**Background**

A research centre needs a small quadcopter drone to inspect sewer galleries, so that crews needn't walk them. It flies without a tether and without satellite positioning, films the walls and crown, and scans ahead. The galleries are dark and dripping. They are gas-tested before each flight, so explosion protection isn't needed.

**Goals**

- Inspect 300 m at 0.5 m/s: 10 minutes of flight on one battery.
- Turn round in a gallery 800 mm wide and high, and pass under pipes that cross 600 mm above the floor.
- Land astride a central water channel 450 mm wide.
- Light what its cameras see.
- Let the crew change the battery by hand, without tools.
- Let the workshop replace one damaged arm while the others stay in place.

**Constraints**

- Five aircraft a year.
- Take-off mass: 2.3 kg.
- Full thrust at least 1.5 times the weight.
- A 30 N knock against a wall must not bring any part of the aircraft into the blades.
- Landings at 3 g.
- Dripping water from above, air up to 25 °C.
- Supply: four-cell lithium polymer packs, 14.8 V, which the team's chargers serve.
- The sensors are chosen already:
  - planar laser scanner, 50 × 50 × 70 mm, 130 g, four M3 threads on a 40 mm square; its beam needs a free view to both sides
  - colour and depth camera, 165 × 40 × 30 mm, 170 g, two M3 threads 30 mm apart
  - three inspection cameras, 26 × 26 mm, two M2 threads 18 mm apart, to look left, right and up
  - infrared ranger, 35 × 29 × 18 mm, to look down
- The maker is a prototype workshop with turning, welding, sheet cutting and bending, milling, several kinds of plastic printing and electronics assembly; outside suppliers offer castings, mouldings, extrusions, composites and circuit boards.

---

## What the gallery and the ten minutes demand

The gallery limits the span, and the flight time asks for large rotors. The pieces add up to about 2,590 g, an estimate until the first aircraft is weighed, so I size everything for that rather than for the 2,300 g asked. The weight is 2.59 × 9.81 = 25.4 N, or 6.35 N a rotor, and a 3 g landing is 76 N. The other load cases are a rotor's full thrust of 11 N and the 30 N knock, both on a guard's side, where it meets the wall, and on its free end.

## Rotors as large as a turn allows

Each propeller is 240 mm across, 220 mm from the centre. The guard's outer face lies 139 mm from the rotor's axis, so the turning circle is 2 × (220 + 139) = 718 mm, which leaves 41 mm a side in 800 mm.

With 200 mm propellers the ideal hover power rises by 240/200, and my estimate of 560 W becomes 672 W: 8.5 minutes. With 280 mm propellers and guards to suit, the circle grows to 758 mm and leaves 21 mm a side, and the blades would strike the scanner, whose corner stands about 134 mm from the rotor's axis. So 240 mm stays.

Ten minutes at 560 W take 93 Wh. On 80% of the charge that means 117 Wh, so I choose an 8 Ah pack with 118 Wh. It weighs 660 g, a quarter of the aircraft.

## Motors and their current

The rotors are direct drives. Full thrust takes about 0.19 N m at 9,300 rpm. Hover takes 0.19 × 6.35/11 = 0.11 N m, against 0.13 N m rated and 0.19 N m peak. An 800 rpm/V motor runs free at 11,840 rpm on 14.8 V, which leaves room for the load. Two 4 × 9 × 4 mm ball bearings carry the shaft, and a clip under the lower one holds it against the thrust.

All four motors together draw about 68 A at full power, or 17 A each, through 30 A controllers. The pack gives 8 × 12 = 96 A. Roll, pitch and yaw come from speed differences alone.

## Two plates with the battery between them

The battery could hang under the belly, but there it would reach 39.5 mm below the plate and take the splash from the floor. Between the plates it slides out at the tail, and the belly hangs only 25 mm. The 45 mm bay leaves 5.5 mm over the pack for an oversize or swollen one. The same height gives the arm roots a deep grip.

The pack's middle lies 63.5 mm behind the centre and balances the nose: 660 × 63.5 = 41,900 g mm, against 34,300 g mm from scanner and depth camera, before the small items.

The plates are 1.5 mm aluminium 6061, laser cut. Carbon laminate of 2 mm would be about as stiff in its plane and a fifth lighter. Aluminium takes pressed-in nuts, though, and the upper plate is the lamps' heat sink.

## Arms that must not twist

A knock on the rim acts about 34 mm above the arm's middle. The part of it across the arm is 30 × sin 48.7° = 22.5 N, so it twists the arm with 0.77 N m. An open channel is the simpler shape, but with the same 1.6 mm wall it would be over a hundred times softer in twist. So each arm is a closed box, 24 mm wide and 22 to 17 mm deep. Full thrust bends it with only 11 × 114 / 889 = 1.4 MPa.

Arms, guards, legs, brackets and covers are printed in nylon powder. Twenty arms a year don't fill a mould, and the process makes hollow boxes in one piece. It asks for holes through which powder, and later water, can leave. Warm nylon creeps under a screw, so the motor screws clamp on 16 mm aluminium sleeves.

## Guards where the walls are

Seen from above, the rim's inner face lies about 10 to 15 mm outside the blade tips. It covers 150° on the outer side, on three spokes that are 16 mm deep near the hub. Closed rings would support the rim's ends, but at this radius they would run into the scanner's corner, and they add mass to an aircraft already too heavy. I take the open arc, flare the outer spokes to 14 mm and thicken the rim to 9 mm near them.

## Standing across the channel

Two rods of 570 mm lie across the aircraft and leave 60 mm on each bank of a 450 mm channel. The banks may not meet a rod together, so one end must bear the whole 76 N. Aluminium tube of 5 mm with a 1 mm wall would see 76 × 111 / 10.7 = 788 MPa at the bank's edge alone, and even 7075-T6 yields at about 500 MPa. So the rods are wrapped carbon tube of 8 × 6 mm, whose crosswise fibres keep it from splitting in the clips. It weighs about the same. A blow on its tip puts 76 × 171 / 34.4 = 378 MPa on it, which the supplier must still confirm that it bears.

The legs taper outward and are hollow. The clips stand 228 mm apart, so a blow on a rod's tip puts 76 × 399 / 228 = 133 N on the nearer leg. Its worst section is in the mounting pad at the plate's edge. A 4 mm pad with a 9 mm rib would see 45 MPa there, and printed nylon bears about 48 MPa. With a 5 mm pad and a 10 mm rib it is 133 × 83 / 330 = 33 MPa. This leaves out the notch of the upper drain hole in the leg's stretched lower wall: it is to be worked out, and the hole moved to the upper wall if need be. The clips are 12 mm wide, and their upper jaw, 4.5 mm thick, sees 133 × 4.5 / 40.5 = 15 MPa at the foot's edge.

## Where each sensor sees

The scanner stands on the deck. The middle of its window is 207 mm above the floor, and the motor studs end at 198.5 mm. The depth camera sits on a shelf at the nose, under the deck's front end. Two inspection cameras look out of the side bays and the third looks up from the deck's front. The ranger hangs under the nose, between the skid rods.

Two lamps beside the scanner face 50° outward, and a third lies on its back to light the crown. Their bodies are milled from aluminium and identical. The autopilot rides on four rubber dampers at the centre, and the computer sits at the tail.

## Water and wiring

The lower plate is closed over the power board, apart from screw holes, and a printed cover encloses the board from below. All sockets face outward at the board's edge. Each lead sags as it leaves, so that drips fall off outside. The battery's two come down from above and would carry water into their plug if they ran in level, so they hang 6 mm below it first. The computer has a hood with a closed roof.

Battery leads are 12 AWG and controller leads 16 AWG. The motor feed has no fuse, since a blown one would drop the aircraft. The autopilot has its own fused 5 V converter, apart from the payload's. No cable crosses a moving joint.

## Building and mending it

The lower plate is fitted out first. Each arm is built aside with motor, guard and controller, then stood on the plate with its leg screwed on beneath. The power board and the fitted deck follow, then autopilot, computer and leads. The belly cover, skids, battery and propellers go on last.

The arm's locating pins sit in slots that open outward. With its eight screws and the skid clip's out and its plugs drawn, one arm slides away alone. On the front left, the receiver's aerial is drawn out of the arm too, and on the rear right the network aerial is cut loose from the leg. For a rear arm the hood and the computer come off first, because they stand over one of its screws. The belly cover comes off with every plug in place. Two hook-and-loop straps and one plug release the battery.

## Check against the brief

- **300 m in 10 minutes:** 118.4 × 0.8 / 560 = 0.169 h, or 10.1 minutes. There is almost no margin, and the hover power is an estimate: to be tested.
- **Turning in 800 mm:** met, with 41 mm a side. This asks for steady hovering.
- **Pipes at 600 mm:** met; the aircraft is 224 mm tall.
- **450 mm channel:** met, with 570 mm rods, if it lands square to the channel and less than 60 mm off the middle.
- **Light for the cameras:** three lamps; the evenness is to be tested.
- **Battery by hand:** met.
- **One arm alone:** met; the other arms stay in place, though a rear arm needs the computer off first.
- **Mass of 2.3 kg:** missed, at about 2.59 kg. Carbon plates would save too little and a smaller pack costs minutes, so I ask the buyer: will about 2.6 kg do?
- **Thrust:** 44 / 25.4 = 1.73 times the weight. Met on the estimated thrust.
- **30 N knock:** to be tested. I expect about 9 mm left where the rim's side meets the wall, but only some 2.4 mm at a free end.
- **3 g landing:** met for the clips, at 15 of 48 MPa, on a flat floor and astride the channel, even if one rod's tip takes the whole blow. Not yet shown for the rods, whose strength is unconfirmed, or for the legs at the drain hole; the whole frame is to be drop-tested.
- **Dripping water, air at 25 °C:** to be tested. The autopilot has no hood in the model and needs one, or proof that its case sheds drips.
- **Scanner's view:** met; the middle of its window is 8.5 mm above the motor studs.
- **14.8 V packs:** met, with a 4S pack and its balance lead.
- **No tether or satellites:** open; holding position by the sensors, and the radio's reach over 300 m, are to be tried in a gallery.

Three weak spots remain. Something narrower than the 207 mm gap between a front and a rear rim can still reach a blade. So can a hand, and over the rims as well: nobody may reach in, even for the battery or the arming button, unless the kill switch is on and the blades stand still, and it stays on until the hands are out. This rule stands first in the flight instructions. I also ask the buyer whether rungs or stubs stand out in the galleries; if so, the rims must be longer. Hover turns the rotors at about 118 to 124 Hz, and I expect an arm resonance near 122 Hz, so the workshop balances each propeller before it goes on, and the first vibration log is to be read. That doesn't shift the resonance: the arm's box must be made deeper until it lies clear of hover. On a nearly flat battery the main plug carries about 40 A, its full lasting rating, so a stronger connector must replace it unless the measured current is lower.

Release waits for the changes, sums and tests above, for the supplier's word on the rods' strength and for the buyer's answers on the mass and the galleries.

design.py (build123d, millimetres) builds the pieces and their assembly, and ends with product, the parts list, where each made piece names the folder of its shop programs. Its other words: bodies: what moves as one, the first standing still; joins: how the copies of a body hold; joints: a tree, each at 0 in the pose drawn; cables: drawn only; order: each copy with the way it comes from, and how far; show: about six seconds of the product at work; yearly: how many are made in a year; spec: the ratings, loads, sizes and flows of such a product; drives: what moves each axis; balances: it walks, flies, swims or balances. Part 1 of 3:

FILE: design.py
"""Sewer inspection quadcopter. x points to its right, y forward, z up; it stands on its skid clips."""

import math

from build123d import *


ON = (Align.CENTER, Align.CENTER, Align.MIN)
UNDER = (Align.CENTER, Align.CENTER, Align.MAX)

# Rotor pattern, in the order front right, rear right, rear left, front left
ARM_REACH = 220
ARM_ANGLE = 48.7
ARM_ANGLES = (ARM_ANGLE, -ARM_ANGLE, 180 + ARM_ANGLE, 180 - ARM_ANGLE)
BLADE_ANGLES = (15, 130, 60, 0)
ROTORS = ("front right", "rear right", "rear left", "front left")

# Levels
PLATE_T = 1.5
BAY_H = 45  # the battery may be 2 oversize, and swell by 2 more
LOWER_Z = 106
FLOOR_Z = LOWER_Z + PLATE_T
ARM_Z = FLOOR_Z + BAY_H
DECK_Z = ARM_Z + PLATE_T

# Fasteners
M2_CLEAR, M2_SPOT, M3_CLEAR = 2.4, 4.6, 3.4
INSERT_D, INSERT_L = 4, 6
INSERT_HOLE = INSERT_L + 1.5
BOSS_D, BOSS_H = 8, 8
STANDOFF_AF, SPACER_H = 5.5, 6
STUDDED = {6: (4.5, 6), 10: (6, 5)}  # male-female standoffs by their length: depth of thread, and stud
M5_WASHER = (10, 5.3, 1)
SCREW_FLANGE = (6.9, 0.7)  # ISO 7380-2, wherever an M3 head bears on nylon
CLINCH_NUT, CLINCH_HOLE, CLINCH_SHANK = (6.3, 1.5), 4.2, 0.9
DRIVER_HOLE = 6.5  # lets a driver through to the scanner's screws

# Arm, from the aircraft's centre line outward
ROOT_IN, ROOT_OUT, NECK = 58, 88, 203
ROOT_HALF, SHOULDER_HALF = 14, 16
ROOT_HOLES = [(u, v) for u in (64, 82) for v in (-8.5, 8.5)]
PILOT_U, PILOT_D, PILOT_HOLE, PILOT_SLOT = 73, 6, 6.5, 30  # the plates' slots open outward, so that one arm slides out alone
TUNNEL, TUNNEL_SLOT, ROOT_WINDOW, BULKHEAD_T = (23, 28), (9, 39), (16, 20), 2
BOX_HALF, BOX_WALL, BOX_EDGE = 12, 1.6, 2  # closed, so that a push on the guard doesn't twist it
BOX_START, BOX_AT_ROOT, BOX_DEEP, BOX_SHALLOW = 106, 32, 22, 17
ESCAPE_D, ESCAPE_US = 4.5, (160, 194)  # powder and water leave here
PAD_R, PAD_T, HORN_U = 17.5, 6, 209
ESC_U, ESC_Z, ESC_SIZE, TAPE_T = 125, -10, (46, 18, 10), 1
ESC_FLANKS = (-1, 1, -1, 1)  # each controller faces a side bay
ESC_V = BOX_HALF + TAPE_T + ESC_SIZE[2] / 2
MR30, MR30_DEEP, MR30_PITCH, PHASE_D = (14, 12, 5.4), 6, 3.5, 2.3  # AMASS MR30 motor plug
TIE_US, TIE_W, TIE_T, TIE_HEAD = (118, 140, 168), 3.6, 1.2, (6.2, 6.4, 4.6)
TIE_TAIL, TIE_TAIL_LEAN, TIE_TAIL_V = 51, 15, -5

# Motor 2216: mounting cross of 16 x 19 mm, M3
MOTOR_D, MOTOR_H, MOTOR_BASE_T = 28, 30, 4.5
MOTOR_HOLES = [(r * math.cos(math.radians(a)), r * math.sin(math.radians(a))) for r, a in ((8, 45), (9.5, 135), (8, 225), (9.5, 315))]
MOTOR_OPENING = 8
SLEEVE_D, SLEEVE_BORE, SLEEVE_HOLE = 4.5, 3.2, 4.7  # the motor screws clamp on metal sleeves, which also locate the guard
STATOR_D, STACK_Z, STACK_H, TEETH, POLES = 22, 7.5, 16, 12, 14
TUBE_D, TUBE_H, SHAFT_D, STUD_D, STUD_L = 11, 24.5, 4, 5, 16
BEARING_D, BEARING_W, BEARING_ZS = 9, 4, (1.5, 20.5)
BELL_BORE, MAGNET_T, CLIP_Z, CLIP_T = 26, 1.7, 0.9, 0.6
LEAD_EXIT, LEAD_Z, LEAD_PITCH = 16, 2.5, 2.5

# Propeller 9.4 x 5 inch; rows of radius, chord, thickness
PROP_PITCH, PROP_HUB_D, PROP_HUB_H, PROP_STEEPEST = 127, 14, 7, 26
BLADE_ROWS = [(4, 9, 3.6), (14, 13, 3.2), (26, 22, 2.8), (42, 28, 2.4), (62, 27, 2), (82, 22, 1.6), (100, 16, 1.2), (113, 11, 0.9), (120, 4, 0.6)]

# Guard, from the underside of its hub
GUARD_R, GUARD_ARC, GUARD_RIM_Z = 139, 150, 40  # to the rim's outer face
RIM_HALF = [(5, 4.5), (8, 6), (9, 7.5), (6.5, 7.5), (4, 7.5), (3.5, 7.5), (3.5, 7.5)]  # thickness and height, from the free end to the middle
RIM_ROWS = RIM_HALF + RIM_HALF[-2::-1]
GUARD_HUB_R, GUARD_HUB_T = 13.5, 10
SPOKE_STEP, SPOKE_BLEND = 46, 8
SPOKE_UNDER = [(10, 0), (24, 0), (58, 1), (82, 17), (123, 25), (137.5, 38)]
SPOKE_OVER = [(136, 43), (119, 32), (73, 27), (52, 16), (22, 16), (19, GUARD_HUB_T), (10, GUARD_HUB_T)]
# Radius and width; the outer spokes flare to hold the rim's free ends
OUTER_SPOKE = [(0, 12), (30, 6.5), (58, 6.5), (120, 11), (140, 14)]
MIDDLE_SPOKE = [(0, 12), (30, 5.5), (140, 4.5)]

# Leg; rows of radius, height, lean from upright, depth, width
FOOT_R, FOOT_Z = 173, 13
LEG_ROWS = [(FOOT_R, FOOT_Z, 0, 9, 9), (171.5, 20.5, 18, 9, 9), (164, 33, 28, 9, 10), (151, 54, 35, 10, 12), (135, 73, 45, 12, 14), (115, 89, 59, 14, 17), (92, 98, 78, 15, 23)]
LEG_PAD_T, LEG_PAD_OUT, LEG_RIB_W, LEG_RIB_H = 5, 94, 8, 10
LEG_WALL, LEG_HOLLOW, LEG_ESCAPES = 1.8, (99, 158), [(106, 85), (156, 38)]  # powder and water leave at both ends of the hollow
LEG_TIE_ROW = 4
AERIAL_D, AERIAL_L, AERIAL_UP = 2.4, 30, 3
AERIAL_Y = -LEG_ROWS[LEG_TIE_ROW][4] / 2 - AERIAL_D / 2 - 0.2

# Skids
ROD_L, ROD_D, ROD_WALL = 570, 8, 1  # one tip may take a whole landing
ROD_Z, ROD_OFFSET = 6.5, 9
CLIP_W, CLIP_EAR_Z, CLIP_SLIT_Z, CLIP_SLIT, CLIP_BORE = 12, 2.5, 7.8, 1.4, 8.1
ROD_Y = FOOT_R * math.sin(math.radians(ARM_ANGLE)) - ROD_OFFSET

# Battery, between the plates
BATTERY = (50, 160, 38)
STOP_POSTS = [(-16, 35.25), (16, 35.25)]
BUMPER_W, BUMPER_L, BUMPER_LIP = 12, 16, 16  # its length sets the centre of mass amid the rotors
BUMPER_Y = STOP_POSTS[0][1] - STANDOFF_AF / 2
BATTERY_Y = BUMPER_Y - BUMPER_L - BATTERY[1] / 2
BATTERY_TAIL = BATTERY_Y - BATTERY[1] / 2
TAIL_Y, DECK_TAIL_Y = -125, -99  # the plates' rear edges
BATTERY_PAD = (10, 136, 1.5)  # two strips that run out to the plate's edge, so that the battery meets no step
BATTERY_TOP = PLATE_T + BATTERY_PAD[2] + BATTERY[2]
STRAP_Y, STRAP_W, STRAP_T, STRAP_SLOT, STRAP_LAP = -108, 16, 1.2, (3.5, 20), 26
STRAP_BAR, BUCKLE = 6, (4, STRAP_W + 4, 6)  # the tail strap is fast round a bar at each plate's rear edge

# Power board and belly cover
BOARD_T = 1.6
POWER_BOARD, POWER_CORNER = (80, 96), 54
POWER_POST_H = 15
POWER_HOLES = [(x, y) for x in (-32, 32) for y in (-18, 18)]
POWER_Z = LOWER_Z - POWER_POST_H - BOARD_T
XT30_U, XT30_PITCH, XT30_HOLE = 46, 5, 1.9
XT30_BODY, XT30_MOUTH, XT30_NOSE, XT30_GRIP = (10.2, 5.2), 8, 6, 14
XT90_X, XT90_Y, XT90_PITCH, XT90_HOLE = 3, -31, 10.9, 3.8
XT90_BODY, XT90_MOUTH, XT90_GRIP, XT90_DEEP = (20.8, 10.3), 24.6, 14, 9
# JST side-entry sockets: width, depth and height, and how far the plug stands out
JST = {"PH-2": (5.9, 7.6, 4.8, 2), "XH-4": (12.4, 11.5, 6.1, 2.8), "GH-6": (10.75, 4.05, 4.25, 3.1), "GH-2": (5.75, 4.05, 4.25, 3.1)}
OUTLET_X, OUTLET_Y, OUTLET_PITCH = POWER_BOARD[0] / 2 - 1, POWER_BOARD[1] / 2 - 1, 8
FRONT_OUTLETS = ("crown lamp", "left lamp", "ranger", "scanner", "right lamp")
# Kind, middle of the mouth, and its turn from ahead
OUTLETS = {**{job: ("PH-2", ((k - 2) * OUTLET_PITCH, OUTLET_Y), 0) for k, job in enumerate(FRONT_OUTLETS)},
           "autopilot": ("GH-6", (OUTLET_X, 7.5), -90), "computer": ("XH-4", (OUTLET_X, -6.5), -90), "trigger": ("GH-2", (-OUTLET_X, 7.5), 90)}
COVER_WALL, COVER_SEAT, COVER_EDGE = 1.4, 2, 5
COVER_GAP, COVER_CORNER_GAP, COVER_SLIT = 3, 1, 3.6
COVER_Z = POWER_Z - SPACER_H - COVER_SEAT
COVER_H = LOWER_Z - 1 - COVER_Z

# Autopilot on its tray
AUTOPILOT, AUTOPILOT_Y = (50, 82, 16), 12
AUTOPILOT_PORTS = [-26 + 8 * k for k in range(6)]
DAMPERS = [(x, y) for x in (-31, 31) for y in (-31, 31)]
DAMPER_H, DAMPER_NECK = 6, 5
TRAY_Z = DECK_Z + DAMPER_H
AUTOPILOT_Z = TRAY_Z + PLATE_T + TAPE_T
PLUG, PLUG_DEEP = (6, 3.6, 6), 3  # signal plug with a key on one side
PLUG_GRIP = 0.02  # every socket is this much narrower than its plug

# Computer at the tail
COMPUTER, COMPUTER_Y = (83, 59), -65
COMPUTER_HOLES = [(x, y) for y in (26, -26) for x in (-38, 38)]
COMPUTER_PORTS, COMPUTER_PORT_X, COMPUTER_PORT_Z = (14, 5, -4, -13), 35, 5
ETHERNET_AT, USB_Y, USB_ZS = (10, 8), -8, (5.5, 13.5)
USB_A, RJ45 = (12, 4.5, 9), (11.7, 8, 12)  # the standard plugs' noses
USB_GRIP, ETHERNET_GRIP = (16, 7.5, 18), (14, 11, 10)
COMPUTER_Z = DECK_Z + SPACER_H
TAIL_POSTS = [(x, COMPUTER_Y + y) for x, y in COMPUTER_HOLES[2:]]
STATUS_LIGHTS, STATUS_Y = {"Green": -31, "Blue": 8, "Red": 16}, -26

# The computer's hood, from the deck
HOOD, HOOD_WALL, HOOD_GAP = (92, 64, 27), 1.2, 2.5
HOOD_REAR_R, HOOD_FRONT_R, HOOD_LEFT_R, HOOD_RIGHT_R, HOOD_PLAN_R = 13, 8, 6, 16, 6  # the tall ports are on the left
HOOD_POST_H, HOOD_RECESS = 10, 4.2
HOOD_SEAT = SPACER_H + BOARD_T + HOOD_POST_H + HOOD_WALL
HOOD_PORTS, HOOD_HEADERS = (38, 23.8), (44.5, 15)  # openings in its left and right side
PIPE_D, PIPE_L, PIPE_LENS, PIPE_Z = 3, 2.5, 4.5, 11

# Sensors
SCANNER_Y, SCANNER_W, SCANNER_BASE_H, SCANNER_H, SCANNER_HEAD_D = 83, 50, 42, 70, 43
SCANNER_HOLES = [(x, y) for x in (-20, 20) for y in (-20, 20)]  # M3 on a 40 mm square
NOSE_Y, NOSE_W, NOSE_T, SHELF_Z, SHELF_T, SHELF_L = 113, 52, 10, 6, 4, 34
NOSE_HOLES = [(-20, 0), (20, 0)]
DEPTH_CAMERA, DEPTH_HOLES = (165, 40, 30), [(-15, 0), (15, 0)]
DEPTH_SET = (NOSE_T + DEPTH_CAMERA[1]) / 2
CAMERA, CAMERA_HOLES, CAMERA_PORT_Z = (26, 26, 12), [(-9, 0), (9, 0)], 7
SIDE_CAMERA_X, SIDE_CAMERA_H, CROWN_CAMERA_Y = 49, 18, 138
BRACKET_T, BRACKET_SPOT, BRACKET_HOLES = 3, 1, [(0, -18), (0, 18)]
RANGER, RANGER_Y, RANGER_HOLES, RANGER_PORT_Y = (35, 29, 18), 84, [(-12, 0), (12, 0)], -8
RANGER_SLAB, RANGER_SPOT, RANGER_EARS = 5.5, 3.5, [(-24.5, 0), (24.5, 0)]
RANGER_COLLAR = (11.5, 5)  # keeps water on the lower plate out of the ranger's socket
RECEIVER, RECEIVER_Y = (34, 20, 9), 96
BUTTON_AT, BUTTON_HOLE = (57, 24), 7
BUZZER_AT, BUZZER_D = (57, 2), 13

# Lamps
LAMP_AT, LAMP_TURN = (52, 100), 50
CROWN_LAMP_AT = (-63, 14)  # it lies on its back and lights what the crown camera sees
LAMP, LAMP_CORNER = (42, 13, 20), 3  # the deck is their heat sink
LAMP_POCKET, LAMP_POCKET_R, LAMP_BOARD = (39, 17, 5), 2, (38, 16)
LAMP_BOARD_HOLES = [(-15.5, 0), (15.5, 0)]
LAMP_FEET, LAMP_BACK_HOLES = [(-7, -2.5), (7, -2.5)], [(-11.5, 0), (11.5, 0)]  # a lamp stands on its feet or lies on its back
LAMP_LEAD_Y, LAMP_LEAD_D, THERMAL_PAD_T, WINDOW_T = -3.5, 6, 0.5, 1.5
LAMP_LEAD, GROMMET_D, GROMMET_L, GROMMET_LIP = 2.4, 6.6, 6.5, (8.5, 1.5)  # the hole squeezes its wall by 14%
LAMP_M2, LAMP_M3 = (5, 6.5), (5.4, 6.2)  # depths of thread and of drill

# Cable openings in the plates
CABLE_HOLE = 8
DECK_GROMMET = (CABLE_HOLE, 12, 16, 2)  # bore, hole, flange and its thickness
CABLE_CLIP, CABLE_CLIP_BORE, CABLE_CLIP_Z, CABLE_CLIPS = (6.4, 10, 7.5), 3.6, 4.5, [(49, 13), (-49, 13)]
CAMERA_WAY = (SIDE_CAMERA_X + CAMERA_PORT_Z, -28)
SCANNER_WAY, NOSE_WAY, LAMP_WAY = (0, SCANNER_Y - 11), (35, 69), (0, -17)
FRONT_WAY, FRONT_WAY_Y = (52, 12), 60.5  # ahead of the belly cover
LOWER_WAIST, DECK_WAIST = 54, 66  # the deck overhangs the leads that climb round the lower plate

ARMS = [Rot(0, 0, a) for a in ARM_ANGLES]
LAMPS = [Pos(s * LAMP_AT[0], LAMP_AT[1], DECK_Z) * Rot(0, 0, -s * LAMP_TURN) for s in (1, -1)]
CROWN_LAMP = Pos(*CROWN_LAMP_AT, DECK_Z + LAMP[1] / 2) * Plane((0, 0, 0), x_dir=(0, -1, 0), z_dir=(-1, 0, 0)).location * Pos(0, 0, -LAMP[2] / 2)
LAMP_FLOOR = Plane((0, LAMP[1] / 2 - LAMP_POCKET[2], LAMP[2] / 2), x_dir=(-1, 0, 0), z_dir=(0, 1, 0)).location
LAMP_BACK = Plane((0, -LAMP[1] / 2, LAMP[2] / 2 + LAMP_LEAD_Y), x_dir=(1, 0, 0), z_dir=(0, -1, 0)).location
LAMP_MOUNTS = [*(Pos(*p) * Rot(180, 0, 0) for p in LAMP_FEET), *(LAMP_BACK * Pos(*p) for p in LAMP_BACK_HOLES)]
MOUTHS = {job: Pos(*at) * Rot(0, 0, turn) for job, (_, at, turn) in OUTLETS.items()}
SIDES = [Rot(0, 0, a) * Pos(SIDE_CAMERA_X, 0, FLOOR_Z) for a in (0, 180)]


def plan(places, points):
    """The points of each place, in the plates' plan."""
    return [((place * Pos(*p)).position.X, (place * Pos(*p)).position.Y) for place in places for p in points]


def both_sides(half):
    """A closed outline from its right half."""
    return [*half, *((-x, y) for x, y in reversed(half))]


def lobes(waist):
    """A plate's right edge round the two arm roots."""
    tip, half = ROOT_OUT + 2, SHOULDER_HALF + 1
    rear, front = (plan([arm], [(tip, -half), (tip, half)]) for arm in (ARMS[1], ARMS[0]))
    return [*rear, (waist, -32), (waist, 32), *front]


def box_depth(u):
    return BOX_DEEP + (BOX_SHALLOW - BOX_DEEP) * (u - BOX_START) / (NECK - BOX_START)


SHARED_HOLES = plan(ARMS, ROOT_HOLES) + STOP_POSTS + TAIL_POSTS + plan([Pos(0, NOSE_Y)], NOSE_HOLES)
PILOT_SLOTS = [arm * Pos(PILOT_U + PILOT_SLOT / 2, 0) for arm in ARMS]
DECK_GROMMETS = both_sides([CAMERA_WAY]) + plan(LAMPS, [LAMP_WAY])
PLATE_HOLES = {
    "lower": {M3_CLEAR: SHARED_HOLES + POWER_HOLES + plan(SIDES, BRACKET_HOLES),
              CLINCH_HOLE: plan([Pos(0, RANGER_Y)], RANGER_EARS),
              DRIVER_HOLE: plan([Pos(0, SCANNER_Y)], SCANNER_HOLES[1::2]),
              RANGER_COLLAR[0] + 0.5: [(0, RANGER_Y + RANGER_PORT_Y)]},
    "upper": {M2_CLEAR: plan([Pos(0, CROWN_CAMERA_Y)], CAMERA_HOLES),
              M3_CLEAR: SHARED_HOLES + plan([Pos(0, SCANNER_Y)], SCANNER_HOLES) + plan(LAMPS, LAMP_FEET) + plan([CROWN_LAMP * LAMP_BACK], LAMP_BACK_HOLES),
              DAMPER_NECK: plan([Pos(0, AUTOPILOT_Y)], DAMPERS),
              CLINCH_HOLE: plan([Pos(0, COMPUTER_Y)], COMPUTER_HOLES[:2]),
              BUTTON_HOLE: [BUTTON_AT],
              GROMMET_LIP[0] + 0.5: plan([CROWN_LAMP * LAMP_BACK], [(0, 0)]),
              DECK_GROMMET[1]: DECK_GROMMETS},
}



def make_lower_plate():
    """It is the power board's roof, and has no opening over the belly cover."""
    with BuildPart() as plate:
        with BuildSketch() as outline:
            Polygon(*both_sides([(32, TAIL_Y), (32, -101), (47, -95), *lobes(LOWER_WAIST), (29, 92), (29, NOSE_Y + NOSE_T / 2 + 1)]), align=None)
            fillet(outline.vertices(), 4)
            with Locations(*PILOT_SLOTS):
                SlotCenterToCenter(PILOT_SLOT, PILOT_HOLE, mode=Mode.SUBTRACT)
            with Locations((0, FRONT_WAY_Y)):
                RectangleRounded(*FRONT_WAY, 3, mode=Mode.SUBTRACT)
            with Locations(*both_sides([(BATTERY[0] / 2 + STRAP_SLOT[0] / 2, STRAP_Y)])):
                SlotOverall(*reversed(STRAP_SLOT), rotation=90, mode=Mode.SUBTRACT)
            with Locations((0, TAIL_Y + STRAP_BAR)):
                RectangleRounded(STRAP_SLOT[1], 60, 2, align=(Align.CENTER, Align.MIN), mode=Mode.SUBTRACT)  # for the tail strap, and lightening
        extrude(amount=PLATE_T)
        for d, places in PLATE_HOLES["lower"].items():
            with Locations(*places):
                Hole(d / 2)
    return plate.part


def make_upper_plate():
    with BuildPart() as plate:
        with BuildSketch() as outline:
            Polygon(*both_sides([(47, DECK_TAIL_Y), *lobes(DECK_WAIST)[:-1], (56, 80), (63, 96), (42, 121), (17, 123), (17, CROWN_CAMERA_Y + 16)]), align=None)
            fillet(outline.vertices(), 4)
            with Locations(*PILOT_SLOTS):
                SlotCenterToCenter(PILOT_SLOT, PILOT_HOLE, mode=Mode.SUBTRACT)
            with Locations(*both_sides([(39, AUTOPILOT_Y - 1)])):
                RectangleRounded(12, 42, 4, mode=Mode.SUBTRACT)  # leads to the autopilot
            with Locations((-NOSE_WAY[0], NOSE_WAY[1])):
                SlotOverall(16, CABLE_HOLE, rotation=90, mode=Mode.SUBTRACT)  # the depth camera's lead
            with Locations((0, DECK_TAIL_Y + STRAP_BAR + STRAP_SLOT[0] / 2)):
                SlotOverall(*reversed(STRAP_SLOT), mode=Mode.SUBTRACT)
            for y, size in ((COMPUTER_Y + 1, (56, 42)), (AUTOPILOT_Y - 31, (42, 24)), (AUTOPILOT_Y + 12, (18, 46)), (SCANNER_Y, (28, 40))):
                with Locations((0, y)):
                    RectangleRounded(*size, 6, mode=Mode.SUBTRACT)  # lightening, under computer, autopilot and scanner
        extrude(amount=PLATE_T)
        for d, places in PLATE_HOLES["upper"].items():
            with Locations(*places):
                Hole(d / 2)
    return plate.part


def make_autopilot_tray():
    ear, waist = DAMPERS[-1][0] + 6, AUTOPILOT[0] / 2
    with BuildPart() as tray:
        with BuildSketch() as outline:
            Polygon(*both_sides([(ear, -ear), (ear, -26), (waist, -18), (waist, 18), (ear, 26), (ear, ear)]), align=None)
            fillet(outline.vertices(), 4)
            RectangleRounded(38, 36, 4, mode=Mode.SUBTRACT)  # lightening
        extrude(amount=PLATE_T)
        with Locations(*DAMPERS):
            Hole(DAMPER_NECK / 2)
    return tray.part


def make_arm():
    """A closed box between a tall root and the motor pad, with its top at z = 0."""
    inside = ROOT_OUT - BULKHEAD_T
    with BuildPart() as arm:
        with BuildSketch(Plane.XZ):
            Polygon((inside, 0), (inside, -BOX_AT_ROOT), (BOX_START, -BOX_DEEP), (NECK, -BOX_SHALLOW), (HORN_U, -BOX_SHALLOW + 3), (HORN_U, 0), align=None)
        extrude(amount=BOX_HALF, both=True)
        fillet([e for e in arm.edges().filter_by(Plane.XZ) if abs((e % 0).X) > 0.5], BOX_EDGE)
        with BuildSketch() as root:
            Polygon((ROOT_IN, -ROOT_HALF), (ROOT_OUT, -SHOULDER_HALF), (ROOT_OUT, SHOULDER_HALF), (ROOT_IN, ROOT_HALF), align=None)
            fillet(root.vertices(), 3)
        extrude(amount=-BAY_H)
        with Locations((ARM_REACH, 0)):
            Cylinder(PAD_R, PAD_T, align=UNDER)
            with Locations((0, 0, -PAD_T)):
                Cylinder(GUARD_HUB_R + 0.5, BAY_H, align=UNDER, mode=Mode.SUBTRACT)  # seat of the guard's hub
        with BuildSketch(Plane.YZ.offset(ROOT_IN)), Locations((0, -BAY_H / 2)):
            RectangleRounded(*TUNNEL, 4)
            RectangleRounded(*TUNNEL_SLOT, 3)
        extrude(amount=inside - ROOT_IN, mode=Mode.SUBTRACT)
        with BuildSketch(Plane.XZ):  # the box's hollow
            end = NECK - 2 * BOX_WALL
            Polygon((inside, -INSERT_HOLE - 2), (inside, BOX_WALL + 0.2 - BOX_AT_ROOT), (BOX_START, BOX_WALL - BOX_DEEP), (end, BOX_WALL - box_depth(end)),
                    (end, -BOX_WALL), (ROOT_OUT + 3, -BOX_WALL), align=None)
        extrude(amount=BOX_HALF - BOX_WALL, both=True, mode=Mode.SUBTRACT)
        with Locations(*((u, 0, -BOX_SHALLOW / 2) for u in ESCAPE_US)):
            Cylinder(ESCAPE_D / 2, BOX_DEEP, align=UNDER, mode=Mode.SUBTRACT)
        with BuildSketch(Plane.XZ), Locations((PILOT_U, -BAY_H / 2)):
            RectangleRounded(*ROOT_WINDOW, 6)
        extrude(amount=PAD_R, both=True, mode=Mode.SUBTRACT)
        for face, high in ((Plane.XY, PLATE_T - 0.2), (Plane.XY.offset(-BAY_H).rotated((180, 0, 0)), PLATE_T + 2)):
            with Locations(face):
                with Locations(*ROOT_HOLES):
                    Cylinder(INSERT_D / 2, INSERT_HOLE, align=UNDER, mode=Mode.SUBTRACT)
                with Locations((PILOT_U, 0)):
                    Cylinder(PILOT_D / 2, high, align=ON)
        chamfer(arm.edges().group_by(Axis.Z)[0] + arm.edges().group_by(Axis.Z)[-1], 0.5)
        with Locations((ARM_REACH, 0)):
            Hole(MOTOR_OPENING / 2)
            with Locations(*MOTOR_HOLES):
                CounterSinkHole(SLEEVE_HOLE / 2, SLEEVE_HOLE / 2 + 0.3, counter_sink_angle=90)
    return arm.part


def make_guard():
    with BuildPart() as guard:
        for k, row in enumerate(RIM_ROWS):
            turn = GUARD_ARC * (k / (len(RIM_ROWS) - 1) - 0.5)
            with BuildSketch(Plane.XZ.rotated((0, 0, turn))), Locations((GUARD_R - row[0] / 2, GUARD_RIM_Z)):
                RectangleRounded(*row, 1.2)
        loft()
        Cylinder(GUARD_HUB_R, GUARD_HUB_T, align=ON)
        for turn, widths in ((-SPOKE_STEP, OUTER_SPOKE), (0, MIDDLE_SPOKE), (SPOKE_STEP, OUTER_SPOKE)):
            with BuildPart(mode=Mode.PRIVATE) as spoke:
                with BuildSketch(Plane.XZ) as side:
                    Polygon(*SPOKE_UNDER, *SPOKE_OVER, align=None)
                    fillet(side.vertices().filter_by_position(Axis.X, 50, 126), SPOKE_BLEND)
                extrude(amount=GUARD_HUB_R, both=True)
                with BuildSketch():
                    Polygon(*[(r, -wide / 2) for r, wide in widths], *[(r, wide / 2) for r, wide in reversed(widths)], align=None)
                extrude(amount=2 * GUARD_RIM_Z, mode=Mode.INTERSECT)
            add(spoke.part, rotation=(0, 0, turn))
        Hole(MOTOR_OPENING / 2)
        with Locations((0, 0, GUARD_HUB_T)), Locations(*MOTOR_HOLES):
            CounterSinkHole(SLEEVE_HOLE / 2, SLEEVE_HOLE / 2 + 0.3, counter_sink_angle=90)
    return guard.part


def leg_plane(row):
    r, z, lean = row[:3]
    return Plane((r, 0, z), x_dir=(math.cos(math.radians(lean)), 0, math.sin(math.radians(lean))), z_dir=(-math.sin(math.radians(lean)), 0, math.cos(math.radians(lean))))


def make_leg():
    pad_z = LOWER_Z - LEG_PAD_T
    with BuildPart() as leg:
        for row in LEG_ROWS:
            with BuildSketch(leg_plane(row)):
                RectangleRounded(row[3], row[4], 3)
        loft()
        with BuildPart(mode=Mode.SUBTRACT):
            for row in LEG_ROWS:
                with BuildSketch(leg_plane(row)):
                    RectangleRounded(row[3] - 2 * LEG_WALL, row[4] - 2 * LEG_WALL, 3 - LEG_WALL)
            loft()
            split(bisect_by=Plane.YZ.offset(LEG_HOLLOW[0]), keep=Keep.TOP)
            split(bisect_by=Plane.YZ.offset(LEG_HOLLOW[1]), keep=Keep.BOTTOM)
        with Locations(*((r, 0, z) for r, z in LEG_ESCAPES)):
            Cylinder(ESCAPE_D / 2, 16, mode=Mode.SUBTRACT)
        with BuildSketch(Plane.XY.offset(pad_z)), Locations(((ROOT_IN + LEG_PAD_OUT) / 2, 0)):
            RectangleRounded(LEG_PAD_OUT - ROOT_IN, 2 * ROOT_HALF, 4)
        extrude(amount=LEG_PAD_T)
        with BuildSketch(Plane.XZ):
            Polygon((ROOT_IN + 3, pad_z + 1), (ROOT_IN + 3, pad_z), (LEG_PAD_OUT, pad_z - LEG_RIB_H), (LEG_PAD_OUT, pad_z + 1), align=None)
        extrude(amount=LEG_RIB_W / 2, both=True)
        with Locations((0, 0, LOWER_Z)):
            with Locations(*ROOT_HOLES):
                Cylinder(M3_CLEAR / 2, LEG_PAD_T, align=UNDER, mode=Mode.SUBTRACT)
            with Locations((PILOT_U, 0)):
                Cylinder(PILOT_HOLE / 2, 2.5, align=UNDER, mode=Mode.SUBTRACT)
        with Locations((FOOT_R, 0, FOOT_Z)):
            Cylinder(INSERT_D / 2, INSERT_HOLE, align=ON, mode=Mode.SUBTRACT)
    return leg.part


def make_skid_clip():
    """A slit loop under the foot: the one screw holds it and pinches the rod."""
    with BuildPart() as clip:
        with BuildSketch(Plane.YZ):
            with Locations((-ROD_OFFSET, ROD_Z)):
                Circle(ROD_Z)
            with Locations((-ROD_OFFSET, CLIP_EAR_Z)):
                Rectangle(ROD_OFFSET + CLIP_W / 2, FOOT_Z - CLIP_EAR_Z, align=Align.MIN)
            with Locations((-ROD_OFFSET, ROD_Z)):
                Circle(CLIP_BORE / 2, mode=Mode.SUBTRACT)
            with Locations((-ROD_OFFSET, CLIP_SLIT_Z)):
                Rectangle(2 * ROD_OFFSET, CLIP_SLIT, align=(Align.MIN, Align.CENTER), mode=Mode.SUBTRACT)
        extrude(amount=CLIP_W / 2, both=True)
        fillet(clip.edges().filter_by(Axis.Z).group_by(Axis.Y)[-1], 3)
        Hole(M3_CLEAR / 2)
        with Locations(*(Pos(s * CLIP_W / 2, -ROD_OFFSET, ROD_Z) * Rot(0, s * 90, 0) for s in (1, -1))):
            Cone(CLIP_BORE / 2 - 0.1, CLIP_BORE / 2 + 0.4, 0.5, align=UNDER, mode=Mode.SUBTRACT)
    return clip.part


def make_skid_rod():
    with BuildPart() as rod:
        with BuildSketch(Plane.YZ):
            Circle(ROD_D / 2)
            Circle(ROD_D / 2 - ROD_WALL, mode=Mode.SUBTRACT)
        extrude(amount=ROD_L / 2, both=True)
    return rod.part


# Brackets and covers

def make_nose_bracket():
    """A bulkhead between the plates, with a shelf for the depth camera."""
    with BuildPart() as nose:
        with BuildSketch():
            RectangleRounded(NOSE_W, NOSE_T, 2)
        extrude(amount=BAY_H)
        with BuildSketch(Plane.XY.offset(SHELF_Z)) as shelf:
            Polygon(*both_sides([(NOSE_W / 2 - 2, 0), (NOSE_W / 2 - 4, NOSE_T / 2 + SHELF_L)]), align=None)
            fillet(shelf.vertices().group_by(Axis.Y)[-1], 8)
            with Locations((0, DEPTH_SET - 2)):
                RectangleRounded(21, 20, 4, mode=Mode.SUBTRACT)  # a driver reaches the crown camera's screws through here
        extrude(amount=-SHELF_T)
        with BuildSketch(Plane.XZ), Locations((0, BAY_H / 2 + 2)):
            RectangleRounded(30, BAY_H - 14, 5)
        extrude(amount=NOSE_T, both=True, mode=Mode.SUBTRACT)
        with Locations(*NOSE_HOLES):
            Cylinder(INSERT_D / 2, INSERT_HOLE, align=ON, mode=Mode.SUBTRACT)
            with Locations((0, 0, BAY_H)):
                Cylinder(INSERT_D / 2, INSERT_HOLE, align=UNDER, mode=Mode.SUBTRACT)
        with Locations((0, DEPTH_SET, SHELF_Z)), Locations(*DEPTH_HOLES):
            Cylinder(BOSS_D / 2, BOSS_H, align=UNDER)
            Hole(M3_CLEAR / 2)
    return nose.part


def make_camera_bracket():
    """The camera's back lies on x = 0, and its lower side over the ledge."""
    ledge = SIDE_CAMERA_H - CAMERA[0] / 2 - 0.3
    with BuildPart() as bracket:
        with BuildSketch(Plane.YZ) as upright:
            Rectangle(CAMERA[1], SIDE_CAMERA_H + CAMERA[0] / 2, align=(Align.CENTER, Align.MIN))
            fillet(upright.vertices().group_by(Axis.Y)[-1], 4)
        extrude(amount=-BRACKET_T)
        with BuildSketch():
            SlotCenterToCenter(2 * BRACKET_HOLES[1][1], BOSS_D, rotation=90)
            with Locations((4, 0)):
                RectangleRounded(12, CAMERA[1], 3)
        extrude(amount=ledge)
        with Locations(*BRACKET_HOLES):
            Cylinder(BOSS_D / 2, INSERT_HOLE + 2, align=ON)
            Cylinder(INSERT_D / 2, INSERT_HOLE, align=ON, mode=Mode.SUBTRACT)
        with Locations(Pos(-BRACKET_T, 0, SIDE_CAMERA_H) * Rot(0, -90, 0)), Locations(*CAMERA_HOLES):
            CounterBoreHole(M2_CLEAR / 2, M2_SPOT / 2, BRACKET_SPOT, BRACKET_T)
    return bracket.part


def make_ranger_bracket():
    """A splash hood that hangs under the lower plate, with its top at z = 0."""
    room, wall, skirt = (RANGER[0] + 0.8, RANGER[1] + 0.8), 1.6, 10
    with BuildPart() as hood:
        with BuildSketch():
            RectangleRounded(room[0] + 2 * wall, room[1] + 2 * wall, 4.5)
        extrude(amount=-RANGER_SLAB - skirt)
        with BuildSketch(), Locations((0, RANGER_EARS[1][1])):
            SlotCenterToCenter(2 * RANGER_EARS[1][0], BOSS_D)
        extrude(amount=-BOSS_H)
        with BuildSketch(Plane.XY.offset(-RANGER_SLAB)):
            RectangleRounded(*room, 3)
        extrude(amount=-skirt, mode=Mode.SUBTRACT)
        with Locations(*RANGER_EARS):
            Hole(M3_CLEAR / 2)
        with Locations(*RANGER_HOLES):
            CounterBoreHole(M2_CLEAR / 2, M2_SPOT / 2, RANGER_SPOT)
        with Locations((0, RANGER_PORT_Y)):
            Cylinder(RANGER_COLLAR[0] / 2, RANGER_COLLAR[1], align=ON)
            Hole(CABLE_HOLE / 2 + 0.5)
    return hood.part


def power_outline(side=0, corner=0):
    """The power board's outline, cut off square to each arm."""
    with BuildSketch(mode=Mode.PRIVATE) as outline:
        Rectangle(POWER_BOARD[0] + 2 * side, POWER_BOARD[1] + 2 * side)
        with Locations(*(arm * Pos(POWER_CORNER + corner, 0) for arm in ARMS)):
            Rectangle(20, 40, align=(Align.MIN, Align.CENTER), mode=Mode.SUBTRACT)
        fillet(outline.vertices(), 3 + side)
    return outline.sketch


def make_belly_cover():
    """Its notches are open to the rim: it comes off with every plug in place."""
    board_top = POWER_Z + BOARD_T - COVER_Z
    with BuildPart() as cover:
        extrude(power_outline(COVER_GAP + COVER_WALL, COVER_CORNER_GAP + COVER_WALL), COVER_H)
        fillet(cover.edges().group_by(Axis.Z)[0], COVER_EDGE)
        with BuildPart(mode=Mode.SUBTRACT) as room:
            extrude(Pos(0, 0, COVER_WALL) * power_outline(COVER_GAP, COVER_CORNER_GAP), COVER_H)
            fillet(room.edges().group_by(Axis.Z)[0], COVER_EDGE - COVER_WALL)
        with Locations(*POWER_HOLES):
            Cylinder(BOSS_D / 2, COVER_SEAT, align=ON)
            Hole(M3_CLEAR / 2)
        with Locations((0, 0, board_top - 1)):  # notches for the plugs and leads
            with Locations((XT90_X, -POWER_BOARD[1] / 2)):
                Box(XT90_BODY[0] + 2, 12, COVER_H, align=ON, mode=Mode.SUBTRACT)
            with Locations(*(arm * Pos(POWER_CORNER, 0) for arm in ARMS)):
                Box(12, XT30_BODY[0] + 1.5, COVER_H, align=ON, mode=Mode.SUBTRACT)
            with Locations(*MOUTHS.values()):
                Box(COVER_SLIT, 14, COVER_H, align=ON, mode=Mode.SUBTRACT)
        with BuildSketch(Plane.YZ), Locations(*both_sides([(21, board_top + 5)])), GridLocations(6, 0, 3, 1):  # the propellers' wash cools the board
            SlotOverall(11, 3, rotation=90)
        extrude(amount=POWER_BOARD[0], both=True, mode=Mode.SUBTRACT)
        with GridLocations(40, 70, 2, 2):  # drains
            Hole(1.5)
    return cover.part


def hood_form(inset):
    """The hood's outside, or its inside at one wall's inset; each corner steps down to its screw."""
    wide, long, high = HOOD[0] - 2 * inset, HOOD[1] - 2 * inset, HOOD[2] - inset
    with BuildPart(mode=Mode.PRIVATE) as form:
        with BuildSketch(Plane.YZ) as side:
            Rectangle(long, high, align=(Align.CENTER, Align.MIN))
            fillet(side.vertices().group_by(Axis.X)[0].sort_by(Axis.Y)[-1], HOOD_REAR_R - inset)
            fillet(side.vertices().group_by(Axis.X)[-1].sort_by(Axis.Y)[-1], HOOD_FRONT_R - inset)
        extrude(amount=HOOD[0], both=True)
        with BuildSketch(Plane.XZ) as front:
            Rectangle(wide, high, align=(Align.CENTER, Align.MIN))
            fillet(front.vertices().group_by(Axis.X)[0].sort_by(Axis.Y)[-1], HOOD_LEFT_R - inset)
            fillet(front.vertices().group_by(Axis.X)[-1].sort_by(Axis.Y)[-1], HOOD_RIGHT_R - inset)
        extrude(amount=HOOD[1], both=True, mode=Mode.INTERSECT)
        with BuildSketch(Plane.XY.offset(HOOD_GAP)):
            RectangleRounded(wide, long, HOOD_PLAN_R - inset)
        extrude(amount=HOOD[2], mode=Mode.INTERSECT)
        with BuildSketch(Plane.XY.offset(HOOD_SEAT - inset)), GridLocations(*HOOD[:2], 2, 2):
            RectangleRounded(*(size - 2 * (abs(hole) - HOOD_RECESS - inset) for size, hole in zip(HOOD, COMPUTER_HOLES[0])), HOOD_RECESS + inset)
        extrude(amount=HOOD[2], mode=Mode.SUBTRACT)
    return form.part


def make_computer_hood():
    """It sheds the drips from the sewer's crown. Air comes in at the front and under the rim, and leaves at the sides."""
    outside, inside = hood_form(0), hood_form(HOOD_WALL)
    with BuildPart() as hood:
        add(outside)
        add(inside, mode=Mode.SUBTRACT)
        for way, (wide, high) in ((-1, HOOD_PORTS), (1, HOOD_HEADERS)):
            with BuildSketch(Plane.YZ.offset(way * COMPUTER_PORT_X)):
                RectangleRounded(wide, 2 * high, 1.5)
            extrude(amount=way * HOOD[0], mode=Mode.SUBTRACT)
        with BuildSketch(Plane.XZ), Locations((0, HOOD_SEAT - 6)), GridLocations(6, 0, 9, 1):
            SlotOverall(11, 3, rotation=90)
        extrude(amount=-HOOD[1], mode=Mode.SUBTRACT)
        with BuildSketch(Plane.XZ), Locations(*((x, PIPE_Z) for x in STATUS_LIGHTS.values())):
            Circle(PIPE_D / 2 + 0.1)
        extrude(amount=HOOD[1], mode=Mode.SUBTRACT)
        with Locations(*COMPUTER_HOLES):
            Hole(M3_CLEAR / 2)
    return hood.part


def make_battery_pad():
    with BuildPart() as pad:
        with BuildSketch():
            RectangleRounded(*BATTERY_PAD[:2], 3)
        extrude(amount=BATTERY_PAD[2])
    return pad.part


def make_battery_bumper():
    """Seen from the side, with the battery's nose at x = 0: the sloping lip leads it in and holds it down."""
    top = BATTERY_TOP - PLATE_T
    with BuildPart() as bumper:
        with BuildSketch():
            Polygon((0, 0), (BUMPER_L, 0), (BUMPER_L, BAY_H), (-BUMPER_LIP, BAY_H), (-BUMPER_LIP, BAY_H - 2), (-6, top), (0, top), align=None)
        extrude(amount=BUMPER_W)
    return bumper.part


def make_power_board():
    with BuildPart() as board:
        extrude(power_outline(), BOARD_T)
        with Locations(*POWER_HOLES):
            Hole(1.6)
        with Locations(*plan(ARMS, [(XT30_U, s * XT30_PITCH / 2) for s in (1, -1)])):
            Hole(XT30_HOLE / 2)
        with Locations((XT90_X, XT90_Y)), GridLocations(XT90_PITCH, 0, 2, 1):
            Hole(XT90_HOLE / 2)
    return board.part


# Lamp: it shines along +y

def make_lamp_body():
    front = Plane.XZ.offset(-LAMP[1] / 2)
    with BuildPart() as lamp:
        with BuildSketch(front), Locations((0, LAMP[2] / 2)):
            RectangleRounded(LAMP[0], LAMP[2], LAMP_CORNER)
        extrude(amount=LAMP[1])
        with BuildSketch(front), Locations((0, LAMP[2] / 2)):
            RectangleRounded(*LAMP_POCKET[:2], LAMP_POCKET_R)
        extrude(amount=LAMP_POCKET[2], mode=Mode.SUBTRACT)
        with Locations(LAMP_FLOOR):
            with Locations((0, LAMP_LEAD_Y)):
                Hole(LAMP_LEAD_D / 2)
            with Locations(*LAMP_BOARD_HOLES):
                Cylinder(1, LAMP_M2[0], align=UNDER, mode=Mode.SUBTRACT)
                Cylinder(0.8, LAMP_M2[1], align=UNDER, mode=Mode.SUBTRACT)
        with Locations(*LAMP_MOUNTS):
            Cylinder(1.5, LAMP_M3[0], align=UNDER, mode=Mode.SUBTRACT)
            Cylinder(1.25, LAMP_M3[1], align=UNDER, mode=Mode.SUBTRACT)
    return lamp.part


def make_thermal_pad():
    with BuildPart() as pad:
        with BuildSketch():
            RectangleRounded(*LAMP_BOARD, LAMP_POCKET_R)
        extrude(amount=THERMAL_PAD_T)
        with Locations(*LAMP_BOARD_HOLES):
            Hole(M2_CLEAR / 2)
        with Locations((0, LAMP_LEAD_Y)):
            Hole(LAMP_LEAD_D / 2)
    return pad.part


def make_lamp_board():
    with BuildPart() as board:
        with BuildSketch():
            RectangleRounded(*LAMP_BOARD, LAMP_POCKET_R)
        extrude(amount=BOARD_T)
        with Locations(*LAMP_BOARD_HOLES):
            Hole(M2_CLEAR / 2)
    return board.part


def make_lamp_window():
    with BuildPart() as window:
        with BuildSketch():
            RectangleRounded(LAMP[0], LAMP[2], LAMP_CORNER)
        extrude(amount=WINDOW_T)
    return window.part


# Bought motor: its mounting face lies on z = 0, and its leads leave toward -x

def make_motor_base():
    with BuildPart() as base:
        Cylinder(MOTOR_D / 2 - 0.5, MOTOR_BASE_T, align=ON)
        with PolarLocations(9, 3, -90, 180, endpoint=True):
            Cylinder(2.8, MOTOR_BASE_T, align=ON, mode=Mode.SUBTRACT)
        with Locations((-LEAD_EXIT, 0, LEAD_Z)):
            Box(4, 8, 3.6, align=(Align.MIN, Align.CENTER, Align.CENTER))
        Cylinder(TUBE_D / 2, TUBE_H, align=ON)
        Hole(BEARING_D / 2 - 0.8)
        Cylinder(BEARING_D / 2, BEARING_ZS[0] + BEARING_W, align=ON, mode=Mode.SUBTRACT)
        with Locations((0, 0, BEARING_ZS[1])):
            Cylinder(BEARING_D / 2, BEARING_W, align=ON, mode=Mode.SUBTRACT)
        with Locations(*MOTOR_HOLES):
            Hole(1.5)
    return base.part


def make_motor_stator():
    with BuildPart() as stator:
        with BuildSketch(Plane.XY.offset(STACK_Z)):
            Circle(STATOR_D / 2)
            Circle(STATOR_D / 2 - 0.8, mode=Mode.SUBTRACT)
            with PolarLocations(STATOR_D / 2, TEETH, 180 / TEETH):
                Rectangle(3, 1.2, mode=Mode.SUBTRACT)
            with PolarLocations(8.4, TEETH):
                Rectangle(4.4, 1.5)
            Circle(TUBE_D / 2 + 1)
            Circle(TUBE_D / 2, mode=Mode.SUBTRACT)
        extrude(amount=STACK_H)
    return stator.part


def make_motor_windings():
    with BuildPart() as coils:
        with BuildPart(mode=Mode.PRIVATE) as coil:
            with BuildSketch(Plane.YZ.offset(6.7)), Locations((0, STACK_Z + STACK_H / 2)):
                RectangleRounded(3.4, STACK_H + 3.6, 1.5)
                Rectangle(1.5, STACK_H, mode=Mode.SUBTRACT)
            extrude(amount=3.2)
        with PolarLocations(0, TEETH):
            add(coil.part)
        with BuildSketch(Plane.XY.offset(MOTOR_BASE_T + 0.7)):  # the phases' links
            Circle(9)
            Circle(7.5, mode=Mode.SUBTRACT)
        extrude(amount=1)
    return coils.part


def make_motor_bell():
    r, skirt, crown = MOTOR_D / 2, MOTOR_BASE_T + 0.5, MOTOR_H - 1.5
    with BuildPart() as bell:
        with BuildSketch(Plane.XZ):
            Polygon((BELL_BORE / 2, skirt), (r, skirt), (r, crown - 1.5), (r - 1.5, crown), (6.5, crown), (6, MOTOR_H), (STUD_D / 2, MOTOR_H),
                    (STUD_D / 2, MOTOR_H + STUD_L - 0.5), (STUD_D / 2 - 0.5, MOTOR_H + STUD_L), (0, MOTOR_H + STUD_L), (0, crown), (SHAFT_D / 2, crown),
                    (SHAFT_D / 2, TUBE_H), (2.8, TUBE_H), (2.8, TUBE_H + 0.5), (5, crown - 2), (BELL_BORE / 2 - 0.8, crown - 2), (BELL_BORE / 2, crown - 2.8), align=None)
        revolve(axis=Axis.Z)
        with PolarLocations(9.4, 6):
            Hole(2.4)
    return bell.part


def make_motor_magnets():
    with BuildPart() as ring:
        with BuildSketch(Plane.XY.offset(STACK_Z - 1)):
            Circle(BELL_BORE / 2)
            Circle(BELL_BORE / 2 - MAGNET_T, mode=Mode.SUBTRACT)
        extrude(amount=STACK_H + 1)
        with Locations((0, 0, STACK_Z)), PolarLocations(BELL_BORE / 2 - MAGNET_T, POLES):  # the magnets stand apart on a retaining ring
            Box(4, 1, STACK_H, align=ON, mode=Mode.SUBTRACT)
    return ring.part


def make_motor_shaft():
    with BuildPart() as shaft:
        with Locations((0, 0, 0.1)):
            Cylinder(SHAFT_D / 2, MOTOR_H - 1.6, align=ON)
        with BuildSketch(Plane.XY.offset(CLIP_Z)):
            Circle(SHAFT_D)
            Circle(1.6, mode=Mode.SUBTRACT)
        extrude(amount=CLIP_T, mode=Mode.SUBTRACT)
    return shaft.part


def make_motor_clip():
    with BuildPart() as clip:
        with BuildSketch():
            Circle(3.5)
            Circle(1.6, mode=Mode.SUBTRACT)
            Rectangle(4, 2.7, align=(Align.MIN, Align.CENTER), mode=Mode.SUBTRACT)
        extrude(amount=CLIP_T)
    return clip.part


def make_outer_ring():
    with BuildPart() as ring:
        Cylinder(BEARING_D / 2, BEARING_W, align=ON)
        Hole(3.7)
        with Locations((0, 0, BEARING_W / 2)):  # balls and shields
            Cylinder(3.7, BEARING_W - 0.6)
        Hole(2.85)
    return ring.part


def make_inner_ring():
    with BuildPart() as ring:
        Cylinder(2.8, BEARING_W, align=ON)
        Hole(SHAFT_D / 2)
    return ring.part


def make_propeller(hand):
    """hand 1 lifts turning anticlockwise from above, -1 clockwise."""
    with BuildPart() as propeller:
        with BuildPart(mode=Mode.PRIVATE) as blade:
            for r, chord, thick in BLADE_ROWS:
                pitch = min(math.degrees(math.atan(PROP_PITCH / (2 * math.pi * r))), PROP_STEEPEST)
                section = Plane.YZ.offset(r) * Pos(0, PROP_HUB_H / 2) * Rot(0, 0, hand * pitch)
                with BuildSketch(section):
                    with BuildLine():
                        nose, heel = (hand * chord / 2, 0), (-hand * chord / 2, 0)
                        Spline(nose, (hand * chord * 0.2, thick * 0.7), (-hand * chord * 0.2, thick * 0.55), heel)
                        Spline(heel, (-hand * chord * 0.2, -thick * 0.15), (hand * chord * 0.2, -thick * 0.3), nose)
                    make_face()
            loft()
        Cylinder(PROP_HUB_D / 2, PROP_HUB_H, align=ON)
        with PolarLocations(0, 2):
            add(blade.part)
        Hole(STUD_D / 2 + 0.05)
    return propeller.part


# Other bought units

def make_signal_plug(narrower=0):
    """Its nose points to -z; the socket's face is z = 0."""
    with BuildPart() as plug:
        with Locations((0, 0, -PLUG_DEEP)):
            Box(PLUG[0] - narrower, *PLUG[1:], align=ON)
            with Locations((0, PLUG[1] / 2)):
                Box(1.5, 1, PLUG[2], align=ON)
    return plug.part


def facing(at, way, up=(0, 0, 1)):
    """A place on a wall, with z out of it."""
    return Plane(at, x_dir=Vector(up).cross(Vector(way)), z_dir=way).location


AUTOPILOT_SOCKETS = {s: [facing((s * AUTOPILOT[0] / 2, y, AUTOPILOT[2] / 2), (s, 0, 0)) for y in AUTOPILOT_PORTS] for s in (1, -1)}
COMPUTER_SOCKETS = [facing((COMPUTER_PORT_X, y, COMPUTER_PORT_Z), (1, 0, 0)) for y in COMPUTER_PORTS]
CAMERA_SOCKET = facing((0, -CAMERA[1] / 2, CAMERA_PORT_Z), (0, -1, 0))
MOTOR_SOCKET = Pos(ESC_SIZE[0] / 2, 0, -ESC_SIZE[2] / 2)
RECEIVER_SOCKET = facing((-11, -RECEIVER[1] / 2, RECEIVER[2] / 2), (0, -1, 0))
DEPTH_SOCKET = facing((-NOSE_WAY[0], -DEPTH_CAMERA[1] / 2, 12), (0, -1, 0))
RANGER_SOCKET = Pos(0, RANGER_PORT_Y, 0)
ETHERNET_SOCKET = facing((-COMPUTER[0] / 2, *ETHERNET_AT), (-1, 0, 0))
USB_SOCKETS = [facing((-COMPUTER[0] / 2, USB_Y, z), (-1, 0, 0)) for z in USB_ZS]


def make_motor_plug(narrower=0):
    """Its nose points to -x; two cut corners key it."""
    with BuildPart() as plug:
        with Locations((-MR30_DEEP, 0)):
            Box(MR30[0], MR30[1] - narrower, MR30[2], align=(Align.MIN, Align.CENTER, Align.CENTER))
        chamfer(plug.edges().filter_by(Axis.X).group_by(Axis.Z)[-1], 1.2)
    return plug.part


def make_speed_controller():
    plug = make_motor_plug(PLUG_GRIP)
    with BuildPart() as controller:
        Box(*ESC_SIZE, align=UNDER)
        fillet(controller.edges().filter_by(Axis.X), 2)
        with Locations(MOTOR_SOCKET):
            add(plug, mode=Mode.SUBTRACT)
    return controller.part

def make_battery():
    with BuildPart() as battery:
        Box(*BATTERY, align=ON)
        fillet(battery.edges(), 3)
    return battery.part


def make_autopilot():
    plug = make_signal_plug(PLUG_GRIP)
    with BuildPart() as case:
        with BuildSketch():
            RectangleRounded(*AUTOPILOT[:2], 7)
        extrude(amount=AUTOPILOT[2])
        chamfer(case.edges().group_by(Axis.Z)[-1], 1.5)
        with Locations(*AUTOPILOT_SOCKETS[1], *AUTOPILOT_SOCKETS[-1]):
            add(plug, mode=Mode.SUBTRACT)
    return case.part


def make_light(d):
    with BuildPart() as light:
        Cylinder(d / 2, d / 3, align=ON)
        fillet(light.edges().group_by(Axis.Z)[-1], d / 4)
    return light.part


def make_light_pipe():
    """Its lens bears on z = 0."""
    with BuildPart() as pipe:
        add(make_light(PIPE_LENS))
        Cylinder(PIPE_D / 2, PIPE_L, align=UNDER)
    return pipe.part


def make_foam_tape(length, width):
    with BuildPart() as tape:
        Box(length, width, TAPE_T, align=ON)
    return tape.part


def make_damper():
    neck, top = DAMPER_NECK / 2, DAMPER_H + PLATE_T
    with BuildPart() as damper:
        with BuildSketch(Plane.XZ):
            with BuildLine():
                Polyline((4, 0), (neck, 0), (neck, -PLATE_T), (neck + 0.8, -PLATE_T), (neck - 0.2, -PLATE_T - 1.5), (1.3, -PLATE_T - 1.5), (1.3, top + 1.5),
                         (neck - 0.2, top + 1.5), (neck + 0.8, top), (neck, top), (neck, DAMPER_H), (4, DAMPER_H))
                ThreePointArc((4, DAMPER_H), (5.2, DAMPER_H / 2), (4, 0))
            make_face()
        revolve(axis=Axis.Z)
    return damper.part


def make_grommet():
    """Its lip bears on z = 0."""
    with BuildPart() as grommet:
        Cylinder(GROMMET_D / 2, GROMMET_L, align=ON)
        chamfer(grommet.edges().group_by(Axis.Z)[-1], 0.6)
        Cylinder(GROMMET_LIP[0] / 2, GROMMET_LIP[1], align=UNDER)
        Hole(LAMP_LEAD / 2)
    return grommet.part


def make_deck_grommet():
    """The plate lies below z = 0."""
    bore, hole, flange, lip = DECK_GROMMET
    with BuildPart() as grommet:
        with Locations((0, 0, lip / 2), (0, 0, -PLATE_T - lip / 2)):
            Cylinder(flange / 2, lip)
        fillet(grommet.edges().filter_by(GeomType.CIRCLE), 0.8)
        Cylinder(hole / 2, PLATE_T, align=UNDER)
        Hole(bore / 2)
    return grommet.part


def make_cable_clip():
    with BuildPart() as clip:
        with BuildSketch(Plane.XZ) as side:
            Rectangle(CABLE_CLIP[0], CABLE_CLIP[2], align=(Align.CENTER, Align.MIN))
            fillet(side.vertices().group_by(Axis.Y)[-1], 2)
            with Locations((0, CABLE_CLIP_Z)):
                Circle(CABLE_CLIP_BORE / 2, mode=Mode.SUBTRACT)
                Rectangle(1.8, CABLE_CLIP[2], align=(Align.CENTER, Align.MIN), mode=Mode.SUBTRACT)
        extrude(amount=CABLE_CLIP[1] / 2, both=True)
    return clip.part


def make_computer_board():
    with BuildPart() as board:
        with BuildSketch():
            RectangleRounded(*COMPUTER, 3.5)
        extrude(amount=BOARD_T)
        with Locations(*COMPUTER_HOLES):
            Hole(1.6)
        with Locations((0, 0, BOARD_T)):
            with Locations((2, 0)):
                Box(16, 16, 1.4, align=ON)  # processor
            with Locations((28, -24)):
                Box(10, 8, 2, align=ON)  # wireless module
            with Locations((-10, 25), (8, 25)):
                Box(12, 6, 1.2, align=ON)  # memory and storage
        with Locations(*COMPUTER_SOCKETS):
            Box(8, 7, 6, align=UNDER)
            add(make_signal_plug(PLUG_GRIP), mode=Mode.SUBTRACT)
    return board.part


def make_computer_ports():
    """One shield round the RJ45 socket and the two USB A sockets."""
    with BuildPart() as ports:
        with Locations((-COMPUTER[0] / 2, 0, BOARD_T)):
            Box(18, 37, 13.5, align=(Align.MIN, Align.CENTER, Align.MIN))
            with Locations((0, USB_Y)):
                Box(17, 15, 15.6, align=(Align.MIN, Align.CENTER, Align.MIN))
        with Locations(ETHERNET_SOCKET):
            Box(RJ45[0] - PLUG_GRIP, *RJ45[1:], align=UNDER, mode=Mode.SUBTRACT)
        with Locations(*USB_SOCKETS):
            Box(USB_A[0] - PLUG_GRIP, *USB_A[1:], align=UNDER, mode=Mode.SUBTRACT)
    return ports.part


def make_computer_heat_sink():
    with BuildPart() as sink:
        with Locations((2, 0, BOARD_T + 1.4)):
            Box(40, 40, 11, align=ON)
            with Locations((0, 0, 2)), GridLocations(0, 3.8, 1, 10):
                Box(40, 2.4, 9, align=ON, mode=Mode.SUBTRACT)
            with Locations((0, 0, 2)):
                Cylinder(15, 9, align=ON, mode=Mode.SUBTRACT)
                Cylinder(7, 8.5, align=ON)
            with Locations((0, 0, 7)), PolarLocations(10, 9):
                Box(8, 0.8, 7, rotation=(45, 0, 0))
    return sink.part


def make_angle_plug(nose, grip):
    """A right-angle plug whose cable leaves along its -x."""
    with BuildPart() as plug:
        Box(*grip, align=ON)
        fillet(plug.edges().filter_by(Axis.X), 1.5)
        Box(*nose, align=UNDER)
    return plug.part


def make_scanner_base():
    with BuildPart() as base:
        with BuildSketch():
            RectangleRounded(SCANNER_W, SCANNER_W, 4)
        extrude(amount=SCANNER_BASE_H)
        chamfer(base.edges().group_by(Axis.Z)[-1], 2)
        with Locations(*SCANNER_HOLES):
            Cylinder(1.5, 7, align=ON, mode=Mode.SUBTRACT)
    return base.part


def make_scanner_window():
    with BuildPart() as window:
        Cone(SCANNER_HEAD_D / 2, SCANNER_HEAD_D / 2 - 1.5, SCANNER_H - SCANNER_BASE_H - 6, align=ON)
    return window.part


def make_scanner_cap():
    with BuildPart() as cap:
        Cylinder(SCANNER_HEAD_D / 2 - 1, 6, align=UNDER)
        fillet(cap.edges().group_by(Axis.Z)[-1], 3)
    return cap.part


def make_depth_camera():
    plug = make_signal_plug(PLUG_GRIP)
    with BuildPart() as camera:
        with BuildSketch():
            RectangleRounded(*DEPTH_CAMERA[:2], 12)
        extrude(amount=DEPTH_CAMERA[2])
        fillet(camera.edges().filter_by(Axis.Z, reverse=True), 3)
        with BuildSketch(Plane.XZ.offset(-DEPTH_CAMERA[1] / 2)), Locations((0, DEPTH_CAMERA[2] / 2)):
            SlotOverall(130, 20)
        extrude(amount=1, mode=Mode.SUBTRACT)
        with Locations(*(facing((x, DEPTH_CAMERA[1] / 2, DEPTH_CAMERA[2] / 2), (0, 1, 0)) for x in (-38, 12, 38))):  # projector, colour and infrared lenses
            Cylinder(6, 3, align=UNDER, mode=Mode.SUBTRACT)
        with Locations(*DEPTH_HOLES):
            Cylinder(1.5, 6, align=ON, mode=Mode.SUBTRACT)  # brass inserts
        with Locations(DEPTH_SOCKET):
            add(plug, mode=Mode.SUBTRACT)
    return camera.part


def make_inspection_camera():
    """It looks along z."""
    plug = make_signal_plug(PLUG_GRIP)
    with BuildPart() as camera:
        with BuildSketch():
            RectangleRounded(*CAMERA[:2], 3)
        extrude(amount=CAMERA[2])
        Cylinder(7, CAMERA[2] + 6, align=ON)
        with Locations((0, 0, CAMERA[2] + 5)):
            Cylinder(8.5, 4, align=ON)
        with Locations((0, 0, CAMERA[2] + 1.5)):
            Sphere(10, arc_size1=45, align=None)
        with Locations(*CAMERA_HOLES):
            Cylinder(1, 5, align=ON, mode=Mode.SUBTRACT)
        with Locations(CAMERA_SOCKET):
            add(plug, mode=Mode.SUBTRACT)
    return camera.part


def make_ranger():
    """Its back is z = 0, and it looks down."""
    plug = make_signal_plug(PLUG_GRIP)
    with BuildPart() as ranger:
        with BuildSketch():
            RectangleRounded(*RANGER[:2], 3)
        extrude(amount=-RANGER[2])
        with Locations((0, 0, -RANGER[2])):
            with Locations((-7, 0)):
                Cylinder(6.5, 2, align=ON, mode=Mode.SUBTRACT)
            with Locations((9, 0)), GridLocations(0, 8, 1, 3):
                Cylinder(3, 2, align=ON, mode=Mode.SUBTRACT)
        with Locations(*RANGER_HOLES):
            Cylinder(1, 5, align=UNDER, mode=Mode.SUBTRACT)
        with Locations(RANGER_SOCKET):
            add(plug, mode=Mode.SUBTRACT)
    return ranger.part
